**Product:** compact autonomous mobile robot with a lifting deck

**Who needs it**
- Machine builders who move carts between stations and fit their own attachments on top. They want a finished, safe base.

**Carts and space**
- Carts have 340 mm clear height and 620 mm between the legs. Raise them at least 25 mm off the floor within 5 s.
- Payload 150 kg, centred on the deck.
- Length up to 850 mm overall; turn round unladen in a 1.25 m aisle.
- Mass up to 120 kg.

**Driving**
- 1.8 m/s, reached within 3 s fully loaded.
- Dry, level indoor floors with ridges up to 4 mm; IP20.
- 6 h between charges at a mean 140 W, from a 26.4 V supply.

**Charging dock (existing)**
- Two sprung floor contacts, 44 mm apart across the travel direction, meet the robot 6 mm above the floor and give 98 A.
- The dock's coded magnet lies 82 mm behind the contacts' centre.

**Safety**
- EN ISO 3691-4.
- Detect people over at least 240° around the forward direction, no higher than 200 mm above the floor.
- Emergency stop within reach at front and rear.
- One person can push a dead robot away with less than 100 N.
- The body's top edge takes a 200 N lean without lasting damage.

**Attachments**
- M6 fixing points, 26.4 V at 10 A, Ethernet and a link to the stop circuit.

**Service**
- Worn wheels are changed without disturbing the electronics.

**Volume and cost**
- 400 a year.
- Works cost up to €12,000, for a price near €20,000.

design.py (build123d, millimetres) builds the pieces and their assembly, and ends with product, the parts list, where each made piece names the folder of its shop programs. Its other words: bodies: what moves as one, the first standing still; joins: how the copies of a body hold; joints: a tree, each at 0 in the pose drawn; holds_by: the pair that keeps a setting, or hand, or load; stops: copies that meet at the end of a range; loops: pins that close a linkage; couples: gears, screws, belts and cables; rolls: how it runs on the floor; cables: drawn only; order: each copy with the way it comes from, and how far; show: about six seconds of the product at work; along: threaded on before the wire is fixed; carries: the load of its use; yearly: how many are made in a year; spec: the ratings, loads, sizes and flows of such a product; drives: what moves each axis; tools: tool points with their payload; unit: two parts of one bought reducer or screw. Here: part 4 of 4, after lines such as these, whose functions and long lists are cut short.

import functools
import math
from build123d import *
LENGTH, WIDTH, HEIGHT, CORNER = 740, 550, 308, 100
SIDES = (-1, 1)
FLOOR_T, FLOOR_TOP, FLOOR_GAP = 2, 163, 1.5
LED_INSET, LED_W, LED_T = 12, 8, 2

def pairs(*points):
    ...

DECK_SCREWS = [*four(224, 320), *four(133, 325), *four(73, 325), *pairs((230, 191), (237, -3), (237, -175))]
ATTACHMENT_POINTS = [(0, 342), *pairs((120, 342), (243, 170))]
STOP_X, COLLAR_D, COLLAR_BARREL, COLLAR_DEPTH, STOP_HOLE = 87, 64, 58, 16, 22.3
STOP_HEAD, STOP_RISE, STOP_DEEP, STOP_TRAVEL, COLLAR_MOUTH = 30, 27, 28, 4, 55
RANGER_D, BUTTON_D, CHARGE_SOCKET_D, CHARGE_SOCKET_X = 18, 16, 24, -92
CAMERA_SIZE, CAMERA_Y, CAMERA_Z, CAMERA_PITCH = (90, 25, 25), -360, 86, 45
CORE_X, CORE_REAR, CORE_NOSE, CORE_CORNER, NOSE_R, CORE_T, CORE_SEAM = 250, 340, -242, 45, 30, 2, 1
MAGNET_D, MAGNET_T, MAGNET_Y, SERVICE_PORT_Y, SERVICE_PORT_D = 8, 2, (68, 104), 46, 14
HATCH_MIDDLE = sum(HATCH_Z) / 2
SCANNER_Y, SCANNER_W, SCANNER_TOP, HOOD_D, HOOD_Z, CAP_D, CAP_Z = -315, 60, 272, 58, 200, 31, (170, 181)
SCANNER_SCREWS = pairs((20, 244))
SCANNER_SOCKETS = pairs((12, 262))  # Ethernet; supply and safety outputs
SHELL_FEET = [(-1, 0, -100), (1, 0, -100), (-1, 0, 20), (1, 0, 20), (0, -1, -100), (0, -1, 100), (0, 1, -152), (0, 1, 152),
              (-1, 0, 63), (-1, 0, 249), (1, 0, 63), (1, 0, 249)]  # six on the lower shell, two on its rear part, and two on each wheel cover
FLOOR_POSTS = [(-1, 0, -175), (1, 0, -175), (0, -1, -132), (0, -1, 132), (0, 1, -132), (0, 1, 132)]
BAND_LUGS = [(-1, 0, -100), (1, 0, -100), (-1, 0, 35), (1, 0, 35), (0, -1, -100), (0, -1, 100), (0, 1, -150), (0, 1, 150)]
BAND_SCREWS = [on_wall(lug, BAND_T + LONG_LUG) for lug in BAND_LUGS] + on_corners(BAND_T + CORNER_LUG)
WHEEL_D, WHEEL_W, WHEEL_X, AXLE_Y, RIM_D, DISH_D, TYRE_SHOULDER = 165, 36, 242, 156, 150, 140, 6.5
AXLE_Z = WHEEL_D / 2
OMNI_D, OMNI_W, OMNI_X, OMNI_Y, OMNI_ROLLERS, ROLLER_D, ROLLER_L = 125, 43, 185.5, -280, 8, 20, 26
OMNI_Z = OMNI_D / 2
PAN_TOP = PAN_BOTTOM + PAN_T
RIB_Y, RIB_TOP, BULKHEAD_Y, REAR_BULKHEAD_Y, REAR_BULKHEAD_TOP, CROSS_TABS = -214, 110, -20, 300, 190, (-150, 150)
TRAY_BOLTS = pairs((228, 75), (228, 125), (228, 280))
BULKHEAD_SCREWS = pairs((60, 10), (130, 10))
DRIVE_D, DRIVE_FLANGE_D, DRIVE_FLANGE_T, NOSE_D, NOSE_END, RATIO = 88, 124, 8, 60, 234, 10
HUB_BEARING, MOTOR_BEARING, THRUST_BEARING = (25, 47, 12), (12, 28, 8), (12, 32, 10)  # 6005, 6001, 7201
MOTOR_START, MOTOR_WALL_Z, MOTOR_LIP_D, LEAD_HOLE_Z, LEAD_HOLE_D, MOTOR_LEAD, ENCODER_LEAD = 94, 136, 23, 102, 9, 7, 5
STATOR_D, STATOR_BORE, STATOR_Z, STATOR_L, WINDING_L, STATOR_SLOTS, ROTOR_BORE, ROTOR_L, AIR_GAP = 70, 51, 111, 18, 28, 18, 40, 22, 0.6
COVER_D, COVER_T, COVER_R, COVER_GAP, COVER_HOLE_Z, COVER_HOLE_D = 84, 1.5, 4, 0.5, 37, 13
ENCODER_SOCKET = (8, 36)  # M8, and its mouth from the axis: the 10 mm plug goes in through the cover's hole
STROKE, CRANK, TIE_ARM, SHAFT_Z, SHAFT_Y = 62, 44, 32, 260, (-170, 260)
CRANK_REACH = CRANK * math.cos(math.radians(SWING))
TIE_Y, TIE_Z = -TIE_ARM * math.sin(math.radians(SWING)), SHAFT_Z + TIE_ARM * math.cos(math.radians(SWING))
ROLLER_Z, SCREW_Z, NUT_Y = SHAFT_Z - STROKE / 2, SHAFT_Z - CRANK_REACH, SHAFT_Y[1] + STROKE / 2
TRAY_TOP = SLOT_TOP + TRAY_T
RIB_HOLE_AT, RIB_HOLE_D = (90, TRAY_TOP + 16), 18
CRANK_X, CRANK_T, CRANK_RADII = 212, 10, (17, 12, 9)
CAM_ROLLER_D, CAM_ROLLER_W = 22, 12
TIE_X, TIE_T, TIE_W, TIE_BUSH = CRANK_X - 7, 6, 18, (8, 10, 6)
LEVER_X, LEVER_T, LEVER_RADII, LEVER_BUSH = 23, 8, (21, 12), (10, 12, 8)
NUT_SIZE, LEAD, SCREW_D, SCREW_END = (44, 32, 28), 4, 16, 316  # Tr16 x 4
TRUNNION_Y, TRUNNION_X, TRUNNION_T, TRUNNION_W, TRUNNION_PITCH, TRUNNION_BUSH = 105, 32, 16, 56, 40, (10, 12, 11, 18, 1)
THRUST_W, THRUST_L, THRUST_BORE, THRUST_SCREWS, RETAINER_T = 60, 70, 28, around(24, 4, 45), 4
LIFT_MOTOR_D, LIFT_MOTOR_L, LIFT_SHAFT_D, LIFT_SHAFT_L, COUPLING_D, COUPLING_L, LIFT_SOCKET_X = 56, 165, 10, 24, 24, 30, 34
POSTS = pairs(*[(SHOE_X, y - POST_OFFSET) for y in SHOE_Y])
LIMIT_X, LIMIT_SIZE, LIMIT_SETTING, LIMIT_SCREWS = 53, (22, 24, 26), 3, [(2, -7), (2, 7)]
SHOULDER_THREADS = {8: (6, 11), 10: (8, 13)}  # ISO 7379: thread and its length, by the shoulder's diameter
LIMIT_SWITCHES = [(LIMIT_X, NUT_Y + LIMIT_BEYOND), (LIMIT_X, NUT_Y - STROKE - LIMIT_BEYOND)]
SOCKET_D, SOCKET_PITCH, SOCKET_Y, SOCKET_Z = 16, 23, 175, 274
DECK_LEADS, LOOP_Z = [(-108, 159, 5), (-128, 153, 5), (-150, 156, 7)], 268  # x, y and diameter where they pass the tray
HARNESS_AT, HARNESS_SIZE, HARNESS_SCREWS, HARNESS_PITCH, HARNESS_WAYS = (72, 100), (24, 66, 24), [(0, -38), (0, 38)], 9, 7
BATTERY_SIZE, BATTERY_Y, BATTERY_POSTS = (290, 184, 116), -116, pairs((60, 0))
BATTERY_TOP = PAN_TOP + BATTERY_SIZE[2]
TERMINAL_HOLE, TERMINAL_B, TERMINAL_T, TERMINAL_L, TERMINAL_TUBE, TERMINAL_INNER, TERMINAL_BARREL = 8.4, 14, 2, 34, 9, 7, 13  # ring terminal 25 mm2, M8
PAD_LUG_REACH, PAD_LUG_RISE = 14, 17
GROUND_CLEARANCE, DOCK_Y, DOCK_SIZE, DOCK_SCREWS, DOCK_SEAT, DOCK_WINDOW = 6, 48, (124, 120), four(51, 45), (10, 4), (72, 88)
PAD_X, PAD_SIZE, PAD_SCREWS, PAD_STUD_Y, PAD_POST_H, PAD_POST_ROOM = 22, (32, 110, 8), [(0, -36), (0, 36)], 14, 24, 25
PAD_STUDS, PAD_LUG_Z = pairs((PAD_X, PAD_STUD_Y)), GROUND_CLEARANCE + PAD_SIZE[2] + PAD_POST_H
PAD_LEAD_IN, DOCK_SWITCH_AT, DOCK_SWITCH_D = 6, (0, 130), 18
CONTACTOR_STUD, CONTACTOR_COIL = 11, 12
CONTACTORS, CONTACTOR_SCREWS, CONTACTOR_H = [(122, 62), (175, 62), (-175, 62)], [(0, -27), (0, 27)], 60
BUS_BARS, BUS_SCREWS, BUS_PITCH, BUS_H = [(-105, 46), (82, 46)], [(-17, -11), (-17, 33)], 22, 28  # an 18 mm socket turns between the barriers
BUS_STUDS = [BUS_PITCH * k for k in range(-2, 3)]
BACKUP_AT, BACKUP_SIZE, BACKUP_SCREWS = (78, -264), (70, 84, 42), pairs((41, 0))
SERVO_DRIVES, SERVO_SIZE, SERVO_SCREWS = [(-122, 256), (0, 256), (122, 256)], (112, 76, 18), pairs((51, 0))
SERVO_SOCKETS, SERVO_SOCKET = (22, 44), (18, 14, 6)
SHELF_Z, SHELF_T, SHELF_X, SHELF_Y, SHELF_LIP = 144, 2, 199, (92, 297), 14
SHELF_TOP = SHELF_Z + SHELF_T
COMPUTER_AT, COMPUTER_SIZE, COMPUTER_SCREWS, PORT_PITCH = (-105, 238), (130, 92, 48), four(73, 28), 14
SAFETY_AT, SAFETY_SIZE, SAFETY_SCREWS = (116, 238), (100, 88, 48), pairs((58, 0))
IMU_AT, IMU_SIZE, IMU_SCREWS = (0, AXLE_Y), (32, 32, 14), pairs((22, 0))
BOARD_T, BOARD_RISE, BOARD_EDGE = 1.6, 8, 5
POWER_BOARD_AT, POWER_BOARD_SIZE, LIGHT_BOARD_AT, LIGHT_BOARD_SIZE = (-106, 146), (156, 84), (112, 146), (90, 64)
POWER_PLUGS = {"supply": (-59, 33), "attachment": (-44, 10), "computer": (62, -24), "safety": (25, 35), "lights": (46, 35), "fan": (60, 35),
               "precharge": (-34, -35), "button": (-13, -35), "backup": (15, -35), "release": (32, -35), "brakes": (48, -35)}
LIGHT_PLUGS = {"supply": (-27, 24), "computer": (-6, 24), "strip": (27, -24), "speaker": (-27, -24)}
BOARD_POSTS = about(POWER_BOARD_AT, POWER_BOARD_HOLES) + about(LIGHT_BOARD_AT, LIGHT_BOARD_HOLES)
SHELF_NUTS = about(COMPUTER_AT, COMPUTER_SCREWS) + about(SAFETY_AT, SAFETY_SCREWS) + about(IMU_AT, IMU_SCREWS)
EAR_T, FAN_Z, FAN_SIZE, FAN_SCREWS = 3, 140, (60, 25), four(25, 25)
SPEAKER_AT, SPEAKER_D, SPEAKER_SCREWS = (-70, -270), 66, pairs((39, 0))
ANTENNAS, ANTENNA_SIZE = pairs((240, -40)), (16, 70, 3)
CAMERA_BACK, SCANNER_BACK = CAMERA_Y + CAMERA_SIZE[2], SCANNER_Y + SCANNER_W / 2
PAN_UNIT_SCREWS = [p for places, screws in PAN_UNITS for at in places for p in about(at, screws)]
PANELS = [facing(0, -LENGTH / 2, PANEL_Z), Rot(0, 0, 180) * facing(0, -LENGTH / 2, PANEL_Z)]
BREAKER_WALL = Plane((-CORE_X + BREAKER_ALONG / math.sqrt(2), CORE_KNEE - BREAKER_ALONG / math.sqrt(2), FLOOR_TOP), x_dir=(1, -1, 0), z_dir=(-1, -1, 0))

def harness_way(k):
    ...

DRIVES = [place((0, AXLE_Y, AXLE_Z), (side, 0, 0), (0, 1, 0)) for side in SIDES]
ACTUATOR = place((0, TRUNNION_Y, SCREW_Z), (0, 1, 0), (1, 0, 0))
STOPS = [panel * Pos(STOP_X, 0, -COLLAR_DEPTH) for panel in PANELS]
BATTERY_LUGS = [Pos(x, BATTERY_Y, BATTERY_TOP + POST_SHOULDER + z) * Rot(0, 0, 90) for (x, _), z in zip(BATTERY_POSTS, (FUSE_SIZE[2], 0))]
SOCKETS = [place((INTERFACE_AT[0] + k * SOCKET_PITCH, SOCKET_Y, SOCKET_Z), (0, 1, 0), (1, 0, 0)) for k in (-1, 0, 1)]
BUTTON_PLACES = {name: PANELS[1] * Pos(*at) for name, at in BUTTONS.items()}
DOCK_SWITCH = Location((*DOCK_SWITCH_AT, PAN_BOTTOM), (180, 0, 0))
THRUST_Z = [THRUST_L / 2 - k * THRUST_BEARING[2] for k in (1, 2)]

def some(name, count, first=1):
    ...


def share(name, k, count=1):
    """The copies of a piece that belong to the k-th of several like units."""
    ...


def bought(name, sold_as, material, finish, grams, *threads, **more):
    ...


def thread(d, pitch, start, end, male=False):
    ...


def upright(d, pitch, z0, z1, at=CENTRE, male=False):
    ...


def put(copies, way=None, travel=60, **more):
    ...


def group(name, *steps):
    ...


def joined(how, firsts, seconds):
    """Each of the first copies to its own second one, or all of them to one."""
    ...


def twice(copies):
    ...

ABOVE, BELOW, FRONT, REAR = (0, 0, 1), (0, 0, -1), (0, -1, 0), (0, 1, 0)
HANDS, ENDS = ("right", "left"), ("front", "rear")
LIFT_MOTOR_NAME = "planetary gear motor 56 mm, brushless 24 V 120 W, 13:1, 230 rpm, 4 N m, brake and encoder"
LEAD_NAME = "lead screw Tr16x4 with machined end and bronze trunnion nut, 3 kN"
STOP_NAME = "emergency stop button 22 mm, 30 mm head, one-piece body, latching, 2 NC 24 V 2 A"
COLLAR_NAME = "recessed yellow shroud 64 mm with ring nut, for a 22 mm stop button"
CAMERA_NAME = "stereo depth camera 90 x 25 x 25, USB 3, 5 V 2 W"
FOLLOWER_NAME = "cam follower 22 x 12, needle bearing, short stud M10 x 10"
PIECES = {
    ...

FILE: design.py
    **bought("Laser scanner", "safety laser scanner 270 degrees, 24 V 4 W, range data over Ethernet", "PC", "#101012 plastic", 250,
             *[thread(3, 0.5, (x, SCANNER_W / 2, z), (x, SCANNER_W / 2 - 6, z)) for x, z in SCANNER_SCREWS]),
    **bought("Camera case", CAMERA_NAME, "aluminium", "aluminium", 62, *upright(3, 0.5, -CAMERA_SIZE[2], 6 - CAMERA_SIZE[2], pairs((CAMERA_PITCH / 2, 0)))),
    **bought("Camera face", CAMERA_NAME, "glass", "#141416 plastic", 10),
    **bought("Rear range sensor", "time-of-flight sensor M18, 90 degrees, USB, 5 V 2 W", "PBT", "black plastic", 25, *upright(RANGER_D, 1, -30, 0, male=True)),
    **bought("Dock switch", "coded magnetic safety switch M18, two channels, 24 V, 25 mm range", "PBT", "yellow plastic", 25, *upright(DOCK_SWITCH_D, 1, -30, 0, male=True)),
    **{name: piece for n in ("Range sensor nut", "Dock switch nut") for name, piece in bought(n, "thin panel nut M18x1, 24 across flats", "brass", "nickel", 8, *upright(RANGER_D, 1, 0, 4)).items()},
    **bought("Power button", "panel push button M16, latching, 24 V 2 A", "stainless steel", "steel", 15, *upright(BUTTON_D, 1, -24, 0, male=True)),
    **bought("Brake release button", "panel push button M16, momentary, 24 V 3 A", "stainless steel", "black paint", 15, *upright(BUTTON_D, 1, -24, 0, male=True)),
    **bought("Reset button", "panel push button M16, momentary, 24 V 2 A", "stainless steel", "blue paint", 15, *upright(BUTTON_D, 1, -24, 0, male=True)),
    **bought("Harness block", "modular feed-through connector, seven keyed ways: signal, Ethernet and coaxial inserts", "PC", "grey plastic", 60),
    **bought("Charge socket", "keyed charging socket M24, 2 touch-proof poles 40 A and a pilot pair", "PA6", "black plastic", 30, *upright(CHARGE_SOCKET_D, 1, -24, 0, male=True)),
    **bought("Charge socket nut", "thin panel nut M24x1, 28 across flats", "brass", "nickel", 8, *upright(CHARGE_SOCKET_D, 1, 0, 4)),
    **bought("Attachment socket", "keyed circular socket M16: power 20 A, Ethernet or signal insert", "brass", "nickel", 18, *upright(SOCKET_D, 1, -18, 0, male=True)),
    **bought("Panel nut", "thin panel nut M16x1, 19 across flats", "brass", "nickel", 4, *upright(SOCKET_D, 1, 0, 4)),
    **bought("Service port", "flush Ethernet service socket 14 mm", "PA6", "black plastic", 5),
    **bought("Stop collar", COLLAR_NAME, "PA6", "#e0b020 plastic", 12, *upright(COLLAR_BARREL, 1.5, -7, 0, male=True)),
    **bought("Collar nut", COLLAR_NAME, "PA6", "#e0b020 plastic", 3, *upright(COLLAR_BARREL, 1.5, 0, 4)),
    **bought("Stop body", STOP_NAME, "PA6", "light grey plastic", 22, *upright(22, 1.5, -16, 0, male=True)),
    **bought("Stop head", STOP_NAME, "PA6", "#b82018 plastic", 9),
    **bought("Stop nut", STOP_NAME, "PA6", "grey plastic", 4, *upright(22, 1.5, 0, 6)),
    **bought("LED strip", "flexible side-emitting LED strip 24 V 20 W, white and red zones, self-adhesive", "silicone", "white plastic", 45),
    **bought("Antenna", "self-adhesive Wi-Fi antenna 2.4 and 5 GHz for metal faces", "ABS", "black plastic", 6),
    **bought("Fan", "axial fan 60 x 60 x 25 with two finger guards, 24 V 2 W", "PBT", "black plastic", 60),
    **bought("Speaker", "loudspeaker 66 mm with two ears, 8 ohm 3 W", "steel", "black paint", 95),
    **bought("Grommet", "rubber grommet 32 x 28 for a 4 mm panel", "rubber EPDM", "black rubber", 4),
    **bought("Cable bushing", "snap-in rubber bushing 18 x 14 for a 5 mm panel", "rubber EPDM", "black rubber", 2),
    **bought("Motor lead bush", "push-in rubber cable bush for a 9 mm hole and a 7 mm cable", "rubber EPDM", "black rubber", 0.5),
    **bought("Encoder lead bush", "slit rubber cable bush for a 13 mm hole and a 5 mm cable", "rubber EPDM", "black rubber", 0.6),
    **bought("Hole plug", "snap-in hole plug 28 mm, flat head 34", "PA6", "#2c2c2e plastic", 2),
    **{name: piece for n, height in (("Shelf post", SHELF_Z - PAN_TOP), ("Floor post", FLOOR_TOP - FLOOR_T - PAN_TOP))
       for name, piece in bought(n, f"hexagon standoff M4 x {height}, male-female, 10 across flats, steel", "steel", "zinc steel", round(0.67 * height),
                                 *upright(4, 0.7, -6, 0, male=True), *upright(4, 0.7, height, height - 12)).items()},
    **bought("Tray trim", "rubber edge trim for 4 mm sheet, cut to length", "rubber EPDM", "black rubber", 8),
    **bought("Shelf trim", "rubber edge trim for 2 mm sheet, cut to length", "rubber EPDM", "black rubber", 4),
    **bought("Band spacer", "press-in spacer 5.5 x 14 x 14", "steel", "zinc steel", 15),
    **bought("Band washer", "thick washer DIN 7349 M4", "steel", "zinc steel", 1.2),
    **bought("Shaft bush", "PTFE-lined flanged bush 20 x 23 x 21.5, as sold, oversize", "steel with PTFE lining", "bronze", 21),
    **bought("Trunnion bush", "PTFE-lined flanged bush 10 x 12 x 12, as sold, oversize", "steel with PTFE lining", "bronze", 4),
    **bought("Lever bush", "wrapped composite bush 10 x 12 x 8", "steel with PTFE lining", "bronze", 2),
    **bought("Tie bush", "wrapped composite bush 8 x 10 x 6", "steel with PTFE lining", "bronze", 1.3),
    **bought("Guide bush", "wrapped composite bush 16 x 18 x 12", "steel with PTFE lining", "bronze", 5),
    **bought("Rest pad", "self-adhesive polyurethane washer 16.5 x 28 x 3", "TPU", "black rubber", 1.5),
    **bought("Crank washer", "large washer ISO 7093 M6", "steel", "zinc steel", 3),
    **bought("Cam stud", FOLLOWER_NAME, "bearing steel", "steel", 20, *upright(10, 1.5, -CRANK_T, 0, male=True)),
    **bought("Cam roller", FOLLOWER_NAME, "bearing steel", "steel", 21),
    **bought("Tie pin", "shoulder screw 8 x 8, M6, 12.9", "alloy steel", "blackened steel", 10, *upright(6, 1, -SHOULDER_THREADS[8][1], 0, male=True)),
    **bought("Nut pin", "shoulder screw 10 x 10, M8, 12.9", "alloy steel", "blackened steel", 20, *upright(8, 1.25, -SHOULDER_THREADS[10][1], 0, male=True)),
    **bought("Trunnion pin", "hardened dowel pin 10 h8 x 30", "alloy steel", "steel", 18),
    **bought("Lead screw", LEAD_NAME, "steel C45", "steel", 270, *upright(THRUST_BEARING[0], 1, THRUST_Z[1] - 8, THRUST_Z[1] + 1, male=True)),
    **bought("Lead nut", LEAD_NAME, "bronze", "bronze", 260, *[thread(8, 1.25, (s * NUT_SIZE[0] / 2, 0, 0), (s * SCREW_D / 2, 0, 0)) for s in SIDES]),
    **bought("Lock nut", "self-locking bearing nut M12x1, 16 across flats", "steel", "blackened steel", 5, *upright(THRUST_BEARING[0], 1, 0, 5)),
    **bought("Coupling", "slit clamp coupling 24 x 30, D bore 10, 15 N m", "steel", "blackened steel", 85),
    **bought("Lift motor", LIFT_MOTOR_NAME, "steel", "dark grey paint", 1650, *upright(5, 0.8, 0, -10, THRUST_SCREWS)),
    **bought("Lift motor shaft", LIFT_MOTOR_NAME, "steel", "steel", 30),
    **bought("Limit switch", "inductive limit switch 24 V, senses steel at 8 mm, slotted holes", "PBT", "orange plastic", 20),
}


def drive_steps(k):
    """One drive unit is built and wired on the bench, and pushed in through its side plate, leads first. The rotor goes in before the stator, free of the magnets' pull."""
    out, inward, hand = (SIDES[k], 0, 0), (-SIDES[k], 0, 0), HANDS[k]
    keyward = (0, 0, SIDES[k])
    own = lambda name, count=1: share(name, k, count)
    ring = lambda name, n: [own(f"{name} bearing {r}", 2)[n] for r in ("outer", "inner")]
    return [
        group(f"{hand} hub", put(own("Hub housing")), put(ring("Hub", 0), out), put(own("Wheel shaft"), inward, 90), put(own("Bearing spacer", 2)[0], out),
              put(ring("Hub", 1), out), put(own("Circlip"), out), put(own("Shaft seal"), out), put(own("Bearing spacer", 2)[1], out), put(own("Reducer key"), keyward, 50)),
        group(f"{hand} rotor", put(own("Rotor shaft")), put(own("Motor rotor"), out), put(ring("Motor", 0), out), put(ring("Motor", 1), inward, 80), put(own("Motor key", 2), keyward, 30)),
        group(f"{hand} drive", put(own("Reducer ring") + own("Reducer carrier") + own("Reducer sun")), put(own("Motor housing"), inward), put(own("Motor screw", 4), inward, 70),
              put(f"@{hand} rotor", inward, 90), put(own("Stator stack") + own("Stator windings"), inward, 110), put(own("Preload washer"), inward, 80),
              put(own("End shield"), inward, 80), put(own("Shield screw", 6), inward),
              put(own("Brake body") + own("Brake disc"), inward), put(own("Brake screw", 3), inward), put(own("Encoder body") + own("Encoder hub"), inward, 30),
              put(own("Brake cover"), inward, 70), put(own("Cover screw", 2), inward, 30), put(own("Motor lead bush") + own("Encoder lead bush"), REAR, 12),
              put(f"@{hand} hub", out, 30), put(own("Reducer screw", 4), out)),
        put(own("Dowel", 2), out), put(f"@{hand} drive", out, 260),
        put(own("Drive bolt", 4), out), put(own("Wheel key"), keyward, 15),
    ]


def wheel_steps(k):
    out = (SIDES[k], 0, 0)
    return [
        group(f"{HANDS[k]} wheel", put(share("Wheel core", k)), put(share("Tyre", k), in_place="poured")),
        put(f"@{HANDS[k]} wheel", out), *[put(share(name, k), out) for name in ("Wheel disc", "End washer", "Wheel screw", "Fender")],
        group(f"{HANDS[k]} cover", put(share("Wheel cover", k)), *lug_steps("Shell foot", SHELL_FEET[8 + 2 * k:10 + 2 * k], 9 + 2 * k)),
        put(f"@{HANDS[k]} cover", out), put(some("Shell screw", 2, 9 + 2 * k), BELOW, 15),
    ]


def omni_steps(k):
    """A pair of front wheels goes in, and is changed, from below by two screws."""
    wheels, cores, spacers, screws = (share(name, k, 2) for name in ("Omni wheel", "Omni bearing", "Omni spacer", "Omni screw"))
    return [
        group(f"{HANDS[k]} omni", put(share("Omni axle", k)), *[step for n, s in enumerate(SIDES) for step in (put([wheels[n], cores[n]], (s, 0, 0)), put(spacers[n], (s, 0, 0), 20))]),
        put(f"@{HANDS[k]} omni", BELOW, 110), put(screws, BELOW, 60),
    ]


def shaft_steps(k):
    """A cross shaft with its bearing blocks and cranks."""
    steps = [put(share("Cross shaft", k))]
    if k:
        steps += both_sides("Drive lever", travel=220) + both_sides("Lever bush", travel=20)
    for n, s in enumerate(SIDES):
        out, own = (s, 0, 0), lambda name: share(name, k, 2)[n]
        steps += [group(f"block {k}{n}", put(own("Bearing block")), put(own("Shaft bush"), (-s, 0, 0), 30), put(own("Block dowel"), BELOW, 15)), put(f"@block {k}{n}", out, 70),
                  put(own("Bell crank"), out, 20), put(own("Crank washer"), out, 10), put(own("Crank screw"), out, 20), put([own("Cam stud"), own("Cam roller")], out, 20)]
    return group(f"shaft {k}", *steps)


def panel_steps(k, *more):
    out, inward = (FRONT, REAR) if k == 0 else (REAR, FRONT)
    name = ("Front panel", "Rear panel")[k]
    return [
        group(name, put(f"{name}-1"), put(share("Stop collar", k), out, 30), put(share("Collar nut", k), inward, 30), put(share("Stop body", k) + share("Stop head", k), out, 40),
              put(share("Stop nut", k), inward, 30), *more),
        put(f"@{name}", out, 80), put(share("Panel screw", k, 4), out, 15),
    ]


def both_sides(name, first=1, travel=30, way=1):
    return [put(f"{name}-{first + n}", (way * s, 0, 0), travel) for n, s in enumerate(SIDES)]


def lug_steps(name, lugs, first=1):
    return [put(f"{name}-{n + first}", (-nx, -ny, 0), 20) for n, (nx, ny, _) in enumerate(lugs)]


BREAKER_OUT = tuple(BREAKER_WALL.z_dir)
ORDER = [
    put("Base pan-1"), put(some("Side plate", 2), ABOVE), put(["Centre bulkhead-1", "Rear bulkhead-1", "Front rib-1"], ABOVE, 180), put(some("Fork plate", 4), ABOVE, 90), put(some("Top strip", 2), ABOVE),
    put(some("Grommet", 3), FRONT, 20), put(some("Grommet", 2, 4), REAR, 20),
    *[group(f"pad {k}", put(share("Charge pad", k)), put(share("Pad stud", k), BELOW, 50), put(share("Terminal post", k), ABOVE, 45)) for k in (0, 1)],
    group("charge contacts", put("Charge block-1"), put(["@pad 0", "@pad 1"], BELOW, 50), put(some("Pad screw", 4), BELOW, 45), put(some("Pad nut", 4), ABOVE, 20),
          put(some("Pad lug", 2), ABOVE, 20), put(some("Terminal nut", 2, 2), ABOVE, 20)),
    put("@charge contacts", BELOW, 40), put(some("Charge block screw", 4), BELOW, 30), put("Dock switch-1", BELOW, 40), put("Dock switch nut-1", ABOVE, 40),
    put(["Fuse block-1", "Bus bar-1"], REAR, 60), put([*some("Contactor", 3), *some("Servo drive", 3), "Speaker-1", "Backup battery-1"], ABOVE, 180), put(some("Unit screw", len(PAN_UNIT_SCREWS)), ABOVE, 180),
    *drive_steps(0), *drive_steps(1),
    put("Fan-1", REAR), put(some("Fan screw", 4), REAR, 40),
    group("camera", put("Camera bracket-1"), put(["Camera case-1", "Camera face-1"], FRONT, 20), put(some("Sensor screw", 2), REAR, 15)),
    put("@camera", ABOVE), put(some("Bracket screw", 2), ABOVE, 20),
    *[group(f"strap {k}", put(share("Battery strap", k)), put(share("Battery cushion", k, 2), BELOW, 20)) for k in (0, 1)],
    put("Battery-1", ABOVE, 180), put(["@strap 0", "@strap 1"], ABOVE, 150), put(some("Strap screw", 4), ABOVE, 20),
    put("Main fuse-1", ABOVE, 30), put(["Fuse lug-1", "Battery lug-1"], ABOVE, 30), put(["Fuse nut-1", "Terminal nut-1"], ABOVE, 30),
    group("controls", put("Electronics tray-1"), put("Shelf trim-1", ABOVE, 15), put(some("Clinch nut", len(SHELF_NUTS)), BELOW, 10), put(some("Board standoff", len(BOARD_POSTS)), BELOW, 15),
          put(["Computer-1", "Safety controller-1", "Inertial unit-1", "Power board-1", "Light board-1"], ABOVE), put(some("Control screw", len(SHELF_NUTS)) + some("Board screw", len(BOARD_POSTS)), ABOVE)),
    put(some("Shelf post", 4), ABOVE, 20), put("@controls", ABOVE, 90), put(some("Shelf screw", 4), ABOVE, 20),
    group("core", put("Slot floor-1"), put(["Front core wall-1", "Rear core wall-1"], ABOVE), put("Rear slot floor-1", BELOW, 20),
          put("Service plate-1", (1, 0, 0), 20), put([*some("Magnet", 2), "Service port-1"], (1, 0, 0), 20),
          put(["Battery breaker-1", "Breaker latch-1"], [-v for v in BREAKER_OUT], 30), put(some("Breaker screw", 4), BREAKER_OUT, 15),
          put(["Scanner sill-1", "Hole plug-1"], ABOVE), put("Service cover-1", (-1, 0, 0), 20)),
    put(some("Floor post", len(FLOOR_POSTS)), ABOVE, 20), put("@core", ABOVE), put(some("Floor screw", len(FLOOR_POSTS)), ABOVE, 15),
    shaft_steps(0), shaft_steps(1),
    group("spindle", put("Lead screw-1"), *[put([f"Thrust bearing outer-{n}", f"Thrust bearing inner-{n}"], FRONT) for n in (1, 2)], put("Lock nut-1", FRONT, 40), put("Coupling-1", FRONT, 30)),
    group("actuator", put("Thrust housing-1"), *both_sides("Trunnion pin"), put("@spindle", REAR, 80), put("Bearing retainer-1", REAR, 190), put(["Lift motor-1", "Lift motor shaft-1"], FRONT, 40),
          put(some("Thrust screw", 4), REAR, 90), put("Lead nut-1", REAR),
          *[step for n, s in enumerate(SIDES) for step in (group(f"trunnion {n}", put(f"Trunnion block-{n + 1}"), put(f"Trunnion bush-{n + 1}", (-s, 0, 0), 25), put(f"Block dowel-{n + 5}", BELOW, 15)), put(f"@trunnion {n}", (s, 0, 0), 20))]),
    *[group(f"tie {k}", put(share("Tie rod", k)), put(share("Tie bush", k, 2), (1, 0, 0), 15)) for k in (0, 1)],
    *[group(f"shoe {k}", put(share("Lift shoe", k)), put(share("Guide bush", k), BELOW, 20)) for k in range(4)],
    group("scanner", put("Scanner bracket-1"), put("Laser scanner-1", FRONT, 20), put(some("Sensor screw", 2, 3), REAR, 15)),
    group("upper shell", put("Upper band-1"), *lug_steps("Long lug", BAND_LUGS), put(some("Corner lug", 4), BELOW, 20), put("Rim-1", ABOVE, 20), put(some("Rim screw", len(BAND_LUGS)), BELOW, 80)),
    group("interface", put("Interface bracket-1"), put(some("Attachment socket", 3), REAR, 30), put(some("Panel nut", 3, 4), FRONT, 25)),
    group("carriage", put("Lift frame-1"), put("Deck skirt-1", BELOW, 20), put("@interface", BELOW, 20), put(some("Socket bracket screw", 2), BELOW, 15)),
    group("upper body", put("Upper tray-1"), put(some("Tray rib", 2), ABOVE), put(some("Tray trim", 2), ABOVE, 15), put("Cable clamp-1", ABOVE, 20), put(some("Clamp screw", 2), ABOVE, 20),
          put("Harness block-1", ABOVE, 30), put(some("Harness screw", 2), ABOVE, 30),
          *both_sides("Cable bushing", travel=15), put(some("Band spacer", len(BAND_SCREWS)) + some("Rest pad", 4) + some("Antenna", 2), ABOVE, 20),
          put("@actuator", ABOVE), put(["@shaft 0", "@shaft 1"], ABOVE), put(some("Block screw", 12), BELOW, 25), *both_sides("Nut pin"),
          put(["@tie 0", "@tie 1"], ABOVE, 30), *both_sides("Tie pin", 1, 22, -1), *both_sides("Tie pin", 3, 22, -1),
          *[put(f"@shoe {k}", (SIDES[k % 2], 0, 0)) for k in range(4)], put(some("Guide post", 4), ABOVE, 95), put(some("Post washer", 4), BELOW, 10), put(some("Post screw", 4), BELOW, 25),
          put(some("Limit switch", 2), ABOVE, 70), put(some("Limit screw", 4), ABOVE, 40), put("@scanner", ABOVE), put(some("Bracket screw", 2, 3), ABOVE, 15),
          put("LED strip-1", ABOVE, 100), put("Light diffuser-1", ABOVE, 100), put("@upper shell", ABOVE, 100), put(some("Band washer", len(BAND_SCREWS)), BELOW, 10), put(some("Band screw", len(BAND_SCREWS)), BELOW, 30),
          put("@carriage", ABOVE, 90), put(some("Shoe washer", 8), ABOVE, 20), put(some("Shoe screw", 8), ABOVE, 30)),
    # With the deck plate off, a hand reaches the fuses through the tray's right window, and every plug between base and upper body: at the harness block,
    # the lift motor and the deck's sockets. Ten screws then free the upper body; the battery comes out after the core
    put("@upper body", ABOVE), put(some("Tray bolt", len(TRAY_BOLTS)) + some("Bulkhead screw", len(BULKHEAD_SCREWS)), ABOVE, 110),
    put(["Deck-1", "Interface lid-1"], ABOVE), put(some("Deck screw", len(DECK_SCREWS)) + some("Attachment screw", len(ATTACHMENT_POINTS)) + some("Interface screw", 4), ABOVE, 20),
    group("front shell", put("Lower shell-1"), *lug_steps("Shell foot", SHELL_FEET[:6]), put(some("Short lug", 4), REAR, 20)),
    group("rear shell", put("Rear lower shell-1"), *lug_steps("Shell foot", SHELL_FEET[6:8], 7), put(some("Short lug", 4, 5), FRONT, 20)),
    put(["@front shell", "@rear shell"], BELOW, 170), put(some("Shell screw", 8), BELOW, 15),
    *wheel_steps(0), *wheel_steps(1),
    *omni_steps(0), *omni_steps(1),
    *panel_steps(0, put("Camera gasket-1", REAR, 30)),
    *panel_steps(1, put(["Rear range sensor-1", "Power button-1", "Brake release button-1", "Reset button-1", "Charge socket-1"], REAR, 40),
                 put(["Range sensor nut-1", *some("Panel nut", 3), "Charge socket nut-1"], FRONT, 40)),
]

JOINS = [
    # MIG fillet welds on the frame, the tray and the levers; TIG on the stainless shells, the core and the deck's skirt
    *joined("weld", [*some("Side plate", 2), "Centre bulkhead-1", "Rear bulkhead-1", "Front rib-1", *some("Fork plate", 4)], "Base pan-1"),
    *[[plate, cross, "weld"] for plate in some("Side plate", 2) for cross in ("Centre bulkhead-1", "Rear bulkhead-1", "Front rib-1")],
    *joined("weld", some("Fork plate", 4), "Front rib-1"), *joined("weld", some("Top strip", 2), some("Side plate", 2)),
    *joined("weld", some("Tray rib", 2), "Upper tray-1"), *joined("weld", some("Drive lever", 2), "Cross shaft-2"),
    *joined("weld", some("Short lug", 4) + some("Shell foot", 6), "Lower shell-1"), *joined("weld", some("Short lug", 4, 5) + some("Shell foot", 2, 7), "Rear lower shell-1"),
    *joined("weld", some("Shell foot", 4, 9), twice(some("Wheel cover", 2))), *joined("weld", some("Long lug", len(BAND_LUGS)) + some("Corner lug", 4), "Upper band-1"),
    *joined("weld", ["Front core wall-1", "Rear core wall-1"], "Slot floor-1"), *joined("weld", ["Rear slot floor-1", "Service plate-1"], "Rear core wall-1"), ["Deck skirt-1", "Lift frame-1", "weld"],
    *joined("press", some("Dowel", 4), twice(some("Side plate", 2))), *joined("press", some("Block dowel", 6), some("Bearing block", 4) + some("Trunnion block", 2)),
    # Only the inner rings, which turn under the load, are pressed. The outer rings slide in: between lip and circlip, lip and preload washer, or shoulder and retainer
    *joined("press", some("Hub bearing inner", 4), twice(some("Wheel shaft", 2))), *joined("press", some("Motor bearing inner", 4), twice(some("Rotor shaft", 2))),
    *joined("press", some("Thrust bearing inner", 2), "Lead screw-1"), *joined("press", some("Trunnion pin", 2), "Thrust housing-1"),
    *joined("press", some("Shaft seal", 2), some("Hub housing", 2)), *joined("snap", some("Circlip", 2), some("Hub housing", 2)),
    *joined("glue", some("Stator stack", 2), some("Motor housing", 2)), *joined("glue", some("Motor rotor", 2), some("Rotor shaft", 2)),
    *joined("clamp", some("Encoder hub", 2), some("Rotor shaft", 2)), *joined("overmould", some("Tyre", 2), some("Wheel core", 2)),
    *joined("clamp", ["Coupling-1"] * 2, ["Lead screw-1", "Lift motor shaft-1"]),
    *joined("press", some("Shaft bush", 4), some("Bearing block", 4)), *joined("press", some("Trunnion bush", 2), some("Trunnion block", 2)),
    *joined("press", some("Lever bush", 2), some("Drive lever", 2)), *joined("press", some("Tie bush", 4), twice(some("Tie rod", 2))), *joined("press", some("Guide bush", 4), some("Lift shoe", 4)),
    *joined("press", some("Clinch nut", len(SHELF_NUTS)) + some("Board standoff", len(BOARD_POSTS)), "Electronics tray-1"), *joined("press", some("Band spacer", len(BAND_SCREWS)), "Upper tray-1"),
    *joined("glue", [*some("Rest pad", 4), *some("Antenna", 2), "LED strip-1", "Light diffuser-1"], "Upper tray-1"),
    *joined("glue", some("Battery cushion", 4), twice(some("Battery strap", 2))), ["Camera gasket-1", "Front panel-1", "glue"], ["Scanner sill-1", "Slot floor-1", "glue"],
    ["Hole plug-1", "Slot floor-1", "snap"], *joined("snap", some("Tray trim", 2), "Upper tray-1"), ["Shelf trim-1", "Electronics tray-1", "snap"],
    ["Breaker latch-1", "Battery breaker-1", "press"],
    *joined("press", some("Motor lead bush", 2) + some("Encoder lead bush", 2), some("Motor housing", 2) + some("Brake cover", 2)),
    *joined("glue", [*some("Magnet", 2), "Service port-1"], "Service plate-1"), *joined("magnet", ["Service cover-1"] * 2, some("Magnet", 2)),
    *joined("snap", some("Grommet", 5), ["Centre bulkhead-1"] * 3 + ["Rear bulkhead-1"] * 2), *joined("snap", some("Cable bushing", 2), some("Tray rib", 2)),
]

BODIES = {
    "frame": ["Base pan-1"],
    **{f"{hand} wheel": [c for name, n in (("Wheel shaft", 1), ("Hub bearing inner", 2), ("Bearing spacer", 2), ("Wheel key", 1), ("Reducer key", 1), ("Reducer carrier", 1), ("Wheel core", 1),
                                           ("Tyre", 1), ("Wheel disc", 1), ("End washer", 1), ("Wheel screw", 1)) for c in share(name, k, n)] for k, hand in enumerate(HANDS)},
    **{f"{hand} rotor": [c for name, n in (("Rotor shaft", 1), ("Motor rotor", 1), ("Motor bearing inner", 2), ("Motor key", 2), ("Reducer sun", 1), ("Brake disc", 1), ("Encoder hub", 1))
                         for c in share(name, k, n)] for k, hand in enumerate(HANDS)},
    **{f"omni {k + 1}": share("Omni wheel", k) for k in range(4)},
    **{f"{end} cranks": share("Cross shaft", k) + [c for name in ("Bell crank", "Crank washer", "Crank screw", "Cam stud", "Cam roller", "Tie pin") for c in share(name, k, 2)]
       + k * (some("Drive lever", 2) + some("Lever bush", 2)) for k, end in enumerate(ENDS)},
    **{f"{hand} tie": share("Tie rod", k) + share("Tie bush", k, 2) for k, hand in enumerate(HANDS)},
    "actuator": ["Thrust housing-1", "Bearing retainer-1", "Lift motor-1", *some("Thrust bearing outer", 2), *some("Thrust screw", 4), *some("Trunnion pin", 2)],
    "spindle": ["Lead screw-1", "Lock nut-1", "Coupling-1", "Lift motor shaft-1", *some("Thrust bearing inner", 2)],
    **{f"{end} stop": share("Stop head", k) for k, end in enumerate(ENDS)},
    "nut": ["Lead nut-1", *some("Nut pin", 2)],
    "deck": ["Deck-1", "Interface lid-1", *some("Socket bracket screw", 2), "Lift frame-1", "Deck skirt-1", "Interface bracket-1", *some("Lift shoe", 4), *some("Guide bush", 4), *some("Shoe washer", 8), *some("Shoe screw", 8), *some("Deck screw", len(DECK_SCREWS)),
             *some("Attachment screw", len(ATTACHMENT_POINTS)), *some("Interface screw", 4), *some("Attachment socket", 3), *some("Panel nut", 3, 4)],
}


def hinge(name, on, at, axis=(-1, 0, 0), moves=None, **more):
    return {"name": name, "type": "hinge", "on": on, "moves": moves or name, "at": list(at), "axis": list(axis), **more}


# Terminals and sockets

def stud(bar, k, aside=0):
    """Bar 0 is the fuse block, on plus; bar 1 is minus."""
    return BUS_BARS[bar][0] + aside, BUS_BARS[bar][1] + BUS_STUDS[k], PAN_TOP + BUS_H


def pole(k, side, aside=0):
    """Contactors 0 and 1 feed the drives, 2 the charge pads; side 0 is the coil's socket."""
    return CONTACTORS[k][0] + CONTACTOR_COIL * (side == 0) + aside, CONTACTORS[k][1] + side * CONTACTOR_STUD, PAN_TOP + CONTACTOR_H


def servo(k, column, row, aside=0):
    """Drives 0 and 2 turn the wheels, 1 the lift."""
    return SERVO_DRIVES[k][0] + (column - 1.5) * SERVO_SOCKETS[0] + aside, SERVO_DRIVES[k][1] + (row - 0.5) * SERVO_SOCKETS[1], PAN_TOP + SERVO_SIZE[2] + SERVO_SOCKET[2]


def port(at, size, side, aside, row):
    return at[0] + side * (size[0] / 2 + 2), at[1] + aside, SHELF_TOP + size[2] / 2 + (row - 0.5) * PORT_PITCH


def computer(side, column, row):
    return port(COMPUTER_AT, COMPUTER_SIZE, side, (column - 2.5) * PORT_PITCH, row)


def safety(side, column, row, aside=0):
    return port(SAFETY_AT, SAFETY_SIZE, side, (column - 1.5) * SAFETY_SIZE[1] / 4 + aside, row)


def plug(at, place_on_board, aside=0):
    return at[0] + place_on_board[0] + aside, at[1] + place_on_board[1], SHELF_Z + BOARD_RISE + BOARD_T


def power(name, aside=0):
    return plug(POWER_BOARD_AT, POWER_PLUGS[name], aside)


def light(name):
    return plug(LIGHT_BOARD_AT, LIGHT_PLUGS[name])


def spot(frame, x, y, z):
    return tuple((frame * Pos(x, y, z)).position)


def breaker(side):
    return spot(BREAKER_WALL.location, side * 14, 19, -46)


def pad(side):
    return side * PAD_X, DOCK_Y + PAD_STUD_Y + PAD_LUG_REACH, PAD_LUG_Z + TERMINAL_T + PAD_LUG_RISE


def battery(k, along=TERMINAL_L - TERMINAL_B / 2):
    """Lug 0 lies on the main fuse, lug 1 on the minus post."""
    return spot(BATTERY_LUGS[k], along, 0, TERMINAL_TUBE / 2)


def limit(k):
    return LIMIT_X + LIMIT_SIZE[0] / 2, LIMIT_SWITCHES[k][1], TRAY_TOP + 4


def scanner(k):
    return SCANNER_SOCKETS[k][0], SCANNER_BACK + 10, SCANNER_SOCKETS[k][1]


def antenna(k):
    return ANTENNAS[k][0], ANTENNAS[k][1] + ANTENNA_SIZE[1] / 2, TRAY_TOP + 2


def button(name):
    return spot(BUTTON_PLACES[name], 0, 0, -24)


def harness(k, upper=False):
    width, _, height = HARNESS_SIZE
    x, z = (0, height - 4) if upper else (width / 2 - 4, height / 2)
    return HARNESS_AT[0] + x, HARNESS_AT[1] + harness_way(k), TRAY_TOP + z


def lead(d, colour, *corners, free=None):
    """A cable laid from corner to corner, with bends of 3.2 d. free: the body that its first end moves with; its first bend is then left loose."""
    points = [Vector(c) for c in corners]
    ways = [(b - a).normalized() for a, b in zip(points, points[1:])]
    stations = [(points[0], ways[0])]
    for corner, before, after in zip(points[1:], ways, ways[1:]):
        reach = 3.2 * d * math.tan(math.radians(before.get_angle(after)) / 2)
        stations += [(corner - before * reach, before), (corner + after * reach, after)]
    stations.append((points[-1], ways[-1]))
    through = [["frame", [round(v, 2) for v in at], [round(v, 4) for v in way]] for at, way in stations]
    if free:
        through[:2] = [[free, *through[0][1:]]]
    return {"d": d, "finish": f"{colour} rubber", "through": through}


def deck_lead(k, colour, *corners):
    """From an attachment socket in a wide free loop that follows the deck's stroke, then down through the clamp."""
    x, y, d = DECK_LEADS[k]
    cable = lead(d, colour, (x, y - 4 * d, LOOP_Z), (x, y, LOOP_Z), *corners)
    cable["through"][:0] = [["deck", list(spot(SOCKETS[k], 0, 0, -18)), list(FRONT)]]
    return cable


CABLES = [
    # The harness is laced into bundles, and only the battery's and the pads' lugs are drawn
    # Battery and charging, 25 mm2; the charge socket 4 mm2
    lead(9, "red", battery(0), battery(0, 44), (-95, -37, 172), (-95, 10, 172), breaker(1)),  # fuse to breaker
    lead(9, "red", breaker(-1), (-105, 24, 182), stud(0, 1)),  # breaker to fuse block
    lead(9, "black", battery(1), battery(1, 44), (95, -37, 168), (95, 46, 176), (82, 46, 110), stud(1, 2)),  # battery to minus bar
    lead(9, "red", stud(0, 0), (-105, 2, 126), (-175, 51, 126), pole(2, -1)),  # fuse block to charge contactor
    lead(9, "red", pole(2, 1), (-175, 73, 138), (-22, 76, 138), pad(-1)),  # charge contactor to plus pad
    lead(9, "black", stud(1, 1), (82, 24, 94), (22, 76, 94), pad(1)),  # minus bar to minus pad
    lead(4.5, "red", spot(PANELS[1], CHARGE_SOCKET_X + 5, 0, -24), (87, 312, 88.5), (87, 312, 130), (51, 312, 130), (51, 312, 100), (51, 234, 100), (-3, 234, 100), (-3, 68, 100), (-105, 68, 100), stud(0, 3)),  # charge socket, plus
    lead(4.5, "black", spot(PANELS[1], CHARGE_SOCKET_X - 5, 0, -24), (97, 309, 88.5), (97, 309, 169), (51, 309, 169), (51, 68, 169), (82, 68, 169), stud(1, 3)),  # charge socket, minus
    # Drives' supply: 16 mm2 through the contactors, then 6 mm2 silicone wire to each drive
    lead(7.5, "red", stud(0, 2), (-105, 46, 112), (-60, 12, 112), (96, 12, 122), (122, 51, 122), pole(0, -1)),  # fuse block to first contactor
    lead(7.5, "red", pole(0, 1), (122, 73, 119), (175, 73, 119), pole(1, 1)),  # first to second contactor
    lead(5.5, "red", pole(1, -1, -6.5), (168.5, 51, 121), (168.5, 126, 121), (-18, 126, 121), (-18, 270, 121), (-85, 270, 121), (-85, 270, 85), (-85, 234, 85), servo(0, 3, 0, 4)),  # right drive, plus
    lead(5.5, "red", pole(1, -1), (175, 51, 115), (175, 120, 115), (21, 120, 115), (21, 234, 115), (75, 234, 115), (75, 234, 79), (37, 234, 79), servo(1, 3, 0, 4)),  # lift drive, plus
    lead(5.5, "red", pole(1, -1, 6.5), (181.5, 51, 121), (123, 51, 121), (123, 108, 121), (123, 108, 85), (159, 108, 85), (159, 108, 130), (159, 234, 130), servo(2, 3, 0, 4)),  # left drive, plus
    lead(5.5, "black", stud(1, 4, -6.5), (75.5, 90, 88), (-21, 90, 88), (-21, 234, 88), (-93, 234, 88), servo(0, 3, 0, -4)),  # right drive, minus
    lead(5.5, "black", stud(1, 4), (82, 90, 94), (-12, 90, 94), (-12, 234, 94), (29, 234, 94), servo(1, 3, 0, -4)),  # lift drive, minus
    lead(5.5, "black", stud(1, 4, 6.5), (88.5, 90, 130), (88.5, 234, 130), (151, 234, 130), servo(2, 3, 0, -4)),  # left drive, minus
    # Motors with their Hall sensors; encoders with brakes
    lead(MOTOR_LEAD, "orange", spot(DRIVES[0], STATOR_D / 2 - 5, 0, LEAD_HOLE_Z), (-102, 212, 82.5), (-111, 278, 82.5), servo(0, 2, 1)),  # right motor
    lead(MOTOR_LEAD, "orange", spot(DRIVES[1], STATOR_D / 2 - 5, 0, LEAD_HOLE_Z), (102, 212, 82.5), (111, 278, 82.5), servo(2, 1, 1)),  # left motor
    lead(ENCODER_LEAD, "green", spot(DRIVES[0], ENCODER_SOCKET[1], 0, COVER_HOLE_Z), (-37, 278, 82.5), (-89, 278, 82.5), servo(0, 3, 1)),  # right encoder and brake
    lead(ENCODER_LEAD, "green", spot(DRIVES[1], ENCODER_SOCKET[1], 0, COVER_HOLE_Z), (37, 278, 82.5), (89, 278, 82.5), servo(2, 0, 1)),  # left encoder and brake
    lead(6, "orange", spot(ACTUATOR, -LIFT_SOCKET_X, -15, -THRUST_L / 2 - 15), (-110, 55, 243.8), (-110, 55, 115), (11, 55, 115), (11, 278, 115), servo(1, 2, 1), free="actuator"),  # lift motor
    lead(5, "green", spot(ACTUATOR, -LIFT_SOCKET_X, -15, -THRUST_L / 2 - 29), (-103, 41, 243.8), (-103, 41, 178), (11, 41, 178), (11, 41, 82), (11, 234, 82), servo(1, 2, 0), free="actuator"),  # lift encoder and brake
    # Logic supply
    lead(4.5, "red", stud(0, 4), (-105, 90, 130), (-105, 60, 130), (-105, 60, 187), (-105, 179, 187), (-161.4, 179, 187), power("supply", 3.6)),  # fuse block to power board
    lead(4.5, "black", stud(1, 0), (82, 2, 115), (-57, 2, 115), (-57, 2, 199), (-168.6, 2, 199), (-168.6, 179, 199), power("supply", -3.6)),  # minus bar to power board
    lead(4.5, "grey", power("computer"), (-44, 122, 183), (-66, 140, 183), (-190, 140, 177), (-190, 203, 177), computer(-1, 0, 1)),  # computer: 12 V, ignition and hold
    lead(5, "grey", power("safety"), (-81, 181, 184), (0, 181, 184), (30, 205, 177), safety(-1, 0, 1)),  # safety controller: both supplies, enable and release
    lead(4, "grey", power("lights"), (-60, 181, 181), (-60, 144, 181), (85, 144, 181), (85, 170, 181), light("supply")),  # light board
    lead(3, "red", power("precharge"), (-140, 111, 181), (-140, 33, 181), (175, 33, 181), (175, 33, 91), (pole(1, -1)[0], pole(1, -1)[1] - 5, pole(1, -1)[2] - 3)),  # precharge; its 1 A fuse at the stud is left out
    lead(3, "black", power("fan"), (-46, 181, 181), (-46, 153, 181), (57, 153, 181), (57, 291, 181), (57, 291, 160), (57, 320, 160), (FAN_SIZE[0] / 2, REAR_BULKHEAD_Y + 20, FAN_Z + 20)),  # fan
    lead(3, "black", power("button"), (-119, 111, 193), (-119, 189, 193), (-119, 189, 172), (39, 189, 172), (39, 333, 172), (63, 333, 172), (63, 333, 103.5), (42, 333, 103.5), button("power")),  # power button
    # Brake release
    lead(3.5, "grey", (*BACKUP_AT, PAN_TOP + BACKUP_SIZE[2] - 6), (78, -264, 157), (3, -264, 157), (3, 51, 157), (3, 51, 181), (-91, 51, 181), (-91, 111, 181), power("backup")),  # backup battery
    lead(3.5, "grey", power("release"), (-74, 111, 187), (30, 111, 187), (30, 222, 187), (30, 222, 103), (66, 222, 103), (66, 309, 103), (66, 309, 73.5), (42, 309, 73.5), button("release")),  # release button
    lead(3, "grey", power("brakes", -3), (-61, 111, 178), (-61, 84, 178), (-61, 84, 127), (-61, 234, 127), (-111, 234, 127), servo(0, 2, 0)),  # right brake
    lead(3, "grey", power("brakes", 3), (-55, 111, 178), (30, 111, 178), (30, 111, 153.6), (30, 213, 153.6), (30, 213, 88), (111, 213, 88), (111, 234, 88), servo(2, 1, 0)),  # left brake

    # Stop circuit and interlocks
    lead(4, "yellow", spot(STOPS[0], 0, 0, -STOP_DEEP), (87, -219, 88.5), (87, -219, 115), (153, -219, 115), (153, -9, 115), (153, -9, 163), (201, -9, 163), (201, 205, 163), safety(1, 0, 0)),  # front stop
    lead(4, "yellow", spot(STOPS[1], 0, 0, -STOP_DEEP), (-87, 309, 88.5), (45, 309, 88.5), (45, 309, 177), (45, 275, 177), safety(-1, 3, 1, 4)),  # rear stop
    lead(3, "yellow", button("reset"), (-35, 333, 88.5), (-35, 333, 109), (57, 333, 109), (57, 267, 109), (33, 267, 109), (33, 267, 177), safety(-1, 3, 1, -4)),  # reset button
    lead(5, "yellow", scanner(1), (12, -252, 262), (12, -252, 217), (72, -252, 217), (72, 39, 217), (72, 39, 253), (72, 73, 253), harness(0, True)),  # scanner to harness block
    lead(5, "yellow", harness(0), (150, 73, 222), (150, 73, 177), (198, 73, 177), (198, 205, 177), safety(1, 0, 1)),  # and on to the safety controller
    lead(3.5, "yellow", pole(0, 0), (134, 62, 199), (186, 62, 199), (186, 227, 199), (186, 227, 163), safety(1, 1, 0)),  # first contactor's coil and monitor
    lead(3.5, "yellow", pole(1, 0), (187, 62, 190), (187, 219, 190), (187, 219, 163), (187, 249, 163), safety(1, 2, 0)),  # second contactor's coil and monitor
    lead(3.5, "yellow", pole(2, 0), (-163, 62, 151), (-163, 90, 151), (183, 90, 151), (183, 252, 151), (183, 252, 177), (183, 227, 177), safety(1, 1, 1)),  # charge contactor's coil and monitor
    lead(3.5, "yellow", spot(DOCK_SWITCH, 0, 0, -30), (0, 130, 91), (0, 228, 91), (36, 228, 91), (36, 228, 163), (36, 205, 163), safety(-1, 0, 0)),  # dock switch
    lead(3, "yellow", spot(PANELS[1], CHARGE_SOCKET_X, 6, -24), (92, 312, 94.5), (92, 312, 163), (60, 312, 163), (60, 291, 163), (180, 291, 163), (180, 271, 163), safety(1, 3, 0)),  # charge socket's pilot
    lead(4, "yellow", servo(0, 1, 0), (-133, 234, 136), (-133, 201, 136), (42, 201, 136), (42, 227, 136), (42, 227, 163), safety(-1, 1, 0)),  # right drive: logic, torque off and second encoder channel
    lead(4, "yellow", servo(1, 1, 0), (-11, 234, 103), (-11, 207, 103), (-11, 207, 133), (-11, 249, 133), (-11, 249, 163), safety(-1, 2, 0)),  # lift drive: logic and torque off
    lead(4, "yellow", servo(2, 2, 0), (133, 234, 121), (42, 234, 121), (42, 271, 121), (42, 271, 163), safety(-1, 3, 0)),  # left drive: logic, torque off and second encoder channel
    lead(3, "black", limit(0), (99, LIMIT_SWITCHES[0][1], 214), (99, 127, 214), (99, 127, 247), (72, 127, 247), harness(6, True)),  # lower limit switch to harness block
    lead(3, "black", harness(6), (96, 127, 222), (96, 127, 202), (156, 127, 202), (156, 271, 202), (180, 271, 202), (180, 271, 177), safety(1, 3, 1)),  # and on to the safety controller
    lead(3, "black", limit(1), *[(x, LIMIT_SWITCHES[1][1], z) for x, z in ((93, 214), (93, 247), (72, 247))], (72, 118, 247), harness(5, True)),  # upper limit switch to harness block
    lead(3, "black", harness(5), (156, 118, 222), (156, 118, 199), (180, 118, 199), (180, 249, 199), (180, 249, 177), safety(1, 2, 1)),  # and on to the safety controller
    # Data
    lead(4, "purple", computer(1, 4, 0), (-18, 259, 163), (-18, 259, 136), (-90, 259, 136), (-120, 278, 136), (-155, 278, 136), servo(0, 0, 1)),  # CAN to the right drive
    lead(4, "purple", servo(0, 1, 1), (-133, 278, 88), (-33, 278, 88), servo(1, 0, 1)),  # CAN on to the lift drive
    lead(4, "purple", servo(1, 3, 1), (33, 278, 88), (133, 278, 88), servo(2, 2, 1)),  # CAN on to the left drive
    lead(4, "purple", (27, BATTERY_Y, BATTERY_TOP + 12), (27, -116, 176), (-3, -116, 176), (-3, -90, 176), (-3, -69, 163), (-3, 203, 163), computer(1, 0, 0)),  # battery management
    lead(4.5, "blue", computer(1, 4, 1), (-20, 259, 177), (-3, 249, 177), safety(-1, 2, 1)),  # Ethernet to the safety controller
    lead(4.5, "blue", scanner(0), (-12, -258, 262), (-12, -258, 223), (72, -258, 223), (72, 33, 223), (72, 33, 262), (72, 82, 262), harness(1, True)),  # scanner's range data to harness block
    lead(4.5, "blue", harness(1), (102, 82, 222), (102, 82, 163), (6, 82, 163), (6, 245, 163), computer(1, 3, 0)),  # and on to the computer
    lead(4.5, "blue", (CORE_T + 16 - CORE_X, SERVICE_PORT_Y, HATCH_MIDDLE), (-18, SERVICE_PORT_Y, HATCH_MIDDLE), (-18, 46, 127), (-18, 231, 127), (-18, 231, 177), computer(1, 2, 1)),  # service port
    lead(4, "black", (CAMERA_SIZE[0] / 2, CAMERA_BACK - 10, CAMERA_Z), (59, -345, 86), (59, -345, 157), (-9, -345, 157), (-9, 132, 157), (-9, 162, 177), (-9, 203, 177), computer(1, 0, 1)),  # camera
    lead(4, "black", spot(PANELS[1], 0, 0, -30), (0, 318, 88.5), (51, 318, 88.5), (51, 318, 163), (51, 282, 163), (12, 282, 163), (-3, 273, 163), computer(1, 5, 0)),  # rear range sensor
    lead(3, "black", (IMU_AT[0], IMU_AT[1] + IMU_SIZE[1] / 2, SHELF_TOP + 7), (0, 185, 153), (0, 201, 163), (0, 217, 163), computer(1, 1, 0)),  # inertial unit
    lead(3, "black", light("computer"), (106, 170, 199), (106, 217, 199), (-18, 217, 199), (-18, 217, 177), computer(1, 1, 1)),  # light board
    lead(2, "black", antenna(0), (-240, 22, 212), (-207, 22, 212), (-207, 93, 212), (-207, 93, 226), (-170, 93, 226), (-170, -115, 226), (57, -115, 226), (57, 91, 226), (57, 91, 244), (72, 91, 244), harness(2, True)),  # right antenna to harness block
    lead(2, "black", harness(2), (99, 91, 222), (99, 91, 196), (99, 231, 196), (-183, 231, 196), (-183, 231, 177), computer(-1, 2, 1)),  # and on to the computer
    lead(2, "black", antenna(1), (240, 22, 212), (207, 22, 212), (207, 22, 229), (207, 90, 229), (150, 90, 229), (120, 100, 244), (72, 100, 244), harness(3, True)),  # left antenna to harness block
    lead(2, "black", harness(3), (96, 100, 222), (96, 100, 151), (-186, 100, 151), (-186, 217, 151), (-186, 217, 177), computer(-1, 1, 1)),  # and on to the computer
    # From the light board
    lead(3.5, "white", (WIDTH / 2 - LED_INSET - LED_W / 2, RIB_HOLE_AT[0], TRAY_TOP + LED_T), (259, 90, 225), (186, 90, 225), (160, 109, 225), (130, 109, 250), (72, 109, 250), harness(4, True)),  # light strip to harness block
    lead(3.5, "white", harness(4), (139, 109, 222), (139, 122, 180), light("strip")),  # and on to the light board
    lead(3, "black", (*SPEAKER_AT, PAN_TOP + 28), (-70, -270, 157), (-15, -270, 157), (-15, -30, 157), (-15, -30, 178), (85, -30, 178), (85, 122, 178), light("speaker")),  # speaker
    # To the deck
    deck_lead(0, "yellow", (-108, 159, 199), (-108, 227, 199), (-33, 227, 199), (0, 227, 177), safety(-1, 1, 1)),  # stop extension and I/O
    deck_lead(1, "blue", (-128, 153, 199), (-12, 153, 199), (-12, 186, 199), (-12, 219, 177), (-12, 245, 177), computer(1, 3, 1)),  # Ethernet
    deck_lead(2, "grey", power("attachment")),  # 26.4 V, 12 A in 2.5 mm2
]

product = {
    "name": "Compact autonomous mobile robot with lift deck",
    "yearly": 400,
    "pieces": PIECES,
    "bodies": BODIES,
    "joins": JOINS,
    "joints": [
        *[hinge(f"{hand} wheel", "frame", (s * WHEEL_X, AXLE_Y, AXLE_Z), (1, 0, 0)) for s, hand in zip(SIDES, HANDS)],
        *[hinge(f"{hand} rotor", "frame", (s * (STATOR_Z + STATOR_L / 2), AXLE_Y, AXLE_Z), (1, 0, 0)) for s, hand in zip(SIDES, HANDS)],
        *[hinge(f"omni {k + 1}", "frame", (SIDES[k // 2] * OMNI_X + SIDES[k % 2] * OMNI_W / 2, OMNI_Y, OMNI_Z), (1, 0, 0)) for k in range(4)],
        {"name": "lift", "type": "slide", "on": "frame", "moves": "deck", "at": [*POSTS[-1], TRAY_TOP], "axis": [0, 0, 1], "range": [0, STROKE]},
        *[hinge(f"{end} cranks", "frame", (0, y, SHAFT_Z)) for y, end in zip(SHAFT_Y, ENDS)],
        *[hinge(f"{hand} tie", "rear cranks", (s * (TIE_X + TIE_T / 2), SHAFT_Y[1] + TIE_Y, TIE_Z)) for s, hand in zip(SIDES, HANDS)],
        hinge("actuator", "frame", (0, TRUNNION_Y, SCREW_Z)),
        hinge("spindle", "actuator", (0, TRUNNION_Y, SCREW_Z), (0, 1, 0)),
        {"name": "nut", "type": "slide", "on": "actuator", "moves": "nut", "at": [0, NUT_Y, SCREW_Z], "axis": [0, -1, 0], "range": [0, STROKE]},
        *[{"name": f"{end} stop", "type": "slide", "on": "frame", "moves": f"{end} stop", "at": list(STOPS[k].position), "axis": [0, -SIDES[k], 0], "range": [0, STOP_TRAVEL],
           "holds_by": share("Stop head", k) + share("Stop body", k)} for k, end in enumerate(ENDS)],
    ],
    "loops": [
        {"between": ["deck", "rear cranks"], "type": "slot", "along": [0, 1, 0], "at": [CRANK_X + CRANK_T + CAM_ROLLER_W / 2, SHAFT_Y[1] - CRANK_REACH, ROLLER_Z], "axis": [1, 0, 0]},
        *[{"between": [f"{hand} tie", "front cranks"], "at": [s * (TIE_X + TIE_T / 2), SHAFT_Y[0] + TIE_Y, TIE_Z], "axis": [1, 0, 0]} for s, hand in zip(SIDES, HANDS)],
        {"between": ["nut", "rear cranks"], "at": [LEVER_X + LEVER_T / 2, NUT_Y, SCREW_Z], "axis": [1, 0, 0]},
    ],
    "couples": [
        *[{"follows": f"{hand} rotor", "drive": f"{hand} wheel", "ratio": RATIO, "between": [f"Reducer sun-{k + 1}", f"Reducer carrier-{k + 1}"], "unit": True} for k, hand in enumerate(HANDS)],
        {"follows": "spindle", "drive": "nut", "ratio": 360 / LEAD, "between": ["Lead screw-1", "Lead nut-1"], "unit": True},
    ],
    "stops": [{"joint": "lift", "at": 0, "between": ["Lift shoe-1", "Rest pad-1"]}],  # the posts' heads stop the deck 1 beyond its stroke
    "rolls": {"along": [0, -1, 0], "wheels": [*[[f"{hand} wheel", f"Tyre-{k + 1}"] for k, hand in enumerate(HANDS)], *[[f"omni {k}", f"Omni wheel-{k}"] for k in range(1, 5)]]},
    # Wheel: 1.25 N m (3.5 peak) x 10 x 0.92, and 2 m/s on the tyre. Lift: 4 N m (5.5 at the drive's current limit) on a lead of 4 at 0.35, and 225 rpm.
    "drives": [
        *[{"joint": f"{hand} wheel", "by": [f"Stator stack-{k + 1}", f"Motor rotor-{k + 1}"], "rated": 11.5, "peak": 32, "speed": 1390, "brake": True} for k, hand in enumerate(HANDS)],
        {"joint": "lift", "by": ["Lift motor-1", "Lift motor shaft-1"], "rated": 2200, "peak": 3000, "speed": 15, "brake": True},
    ],
    "tools": [{"on": "Deck-1", "at": [0, 0, HEIGHT], "payload_kg": 150}],
    "carries": [{"on": ["Deck-1"], "newtons": 1470}],
    # Supply rails
    #   battery rail    26.4 V, 100 A: battery, 125 A fuse, lockable breaker, fuse block and minus bar; the pads reach it through contactor 3 (98 A), the charge socket through a 30 A fuse
    #   drive rail      26.4 V, 82 A peak, 80 A slow fuse: through contactors 1 and 2 in series; power board K2 precharges it, and drains it on a stop
    #   power board     26.4 V, 30 A fuse, 4 mm2; 1 megohm ties minus to the frame
    #   attachment      26.4 V, 12 A: power board F1 (15 A) and relay K1, to the deck's third socket (20 A); dead on a stop, and with the robot off
    #   logic rail      26.4 V, 5.3 A: power board F2 (7.5 A), switched on by the power button and held until the computer has shut down
    #   24 V, 3.9 A     power board U1 (5 A): safety controller with scanner, switches and coils (F3, 0.9 of 2 A), the drives' logic with the three brakes (F4, 1.8 of 3 A),
    #                   light board, fan and the backup battery's charger (F5, 1.2 of 2 A)
    #   12 V, 3 A       power board U2: computer, whose USB gives 5 V to camera, inertial unit and rear range sensor
    #   5 V, 2 A        light board U1: its controller and the speaker
    #   brake release   24 V, 1.25 A for half an hour: backup battery, through the held button and a diode to each wheel brake; it needs neither battery nor breaker
    # Drivers and inputs
    #   right, left wheel motor (36 A peak)   servo drives 1 and 3 (20 A, 40 A peak)         orange leads, 3 x 2.5 mm2 with the Hall sensors
    #   lift motor (10 A peak)                servo drive 2                                  orange lead, 3 x 1.5 mm2
    #   three brakes, three encoders          brake output and encoder input of their drive  green leads; the wheels' second channels go on to the safety controller, which cuts the drives when they add up to backward travel
    #   front and rear stop, scanner, the deck's stop extension     safety controller's two-channel inputs, yellow leads
    #   reset button                          safety controller, yellow lead: after a stop nothing moves until it is pressed
    #   dock switch, charge socket's pilot, brake release           safety controller's inputs: the drives stay off while a charger is plugged in or the brakes are lifted
    #   contactors 1 and 2, K1 and K2, the drives' torque off       safety controller's outputs: a stop cuts drives and attachment, and the brakes fall in
    #   contactor 3                           safety controller, yellow lead: closed only while the dock switch reads the dock's magnet; if its monitor contact sticks, the drives stay off
    #   limit switches                        safety controller                              black leads
    #   scanner's range data, safety controller, service port, deck     computer's Ethernet, blue leads
    #   camera, rear range sensor, inertial unit, light board, antennas     computer, black leads
    #   servo drives, battery management      computer's CAN                                 purple leads
    #   light strip, speaker                  light board                                    white and black lead
    #   fan, power button                     power board                                    black leads
    "cables": CABLES,
    "order": ORDER,
    "show": [{"light": True, "seconds": 0.3}, {"move": {"roll": 500}, "seconds": 1.5}, {"move": {"lift": STROKE}, "seconds": 2}, {"move": {"roll": 0}, "seconds": 1.5}, {"move": {"lift": 0}, "seconds": 1.5}],
    # The length is 740 over the shells; each stop button stands 11 proud of it
    "spec": {"size": [WIDTH, None, HEIGHT], "grams": 107000, "volts": 26.4, "watts": 140, "ip": 20, "run_hours": 6},
}
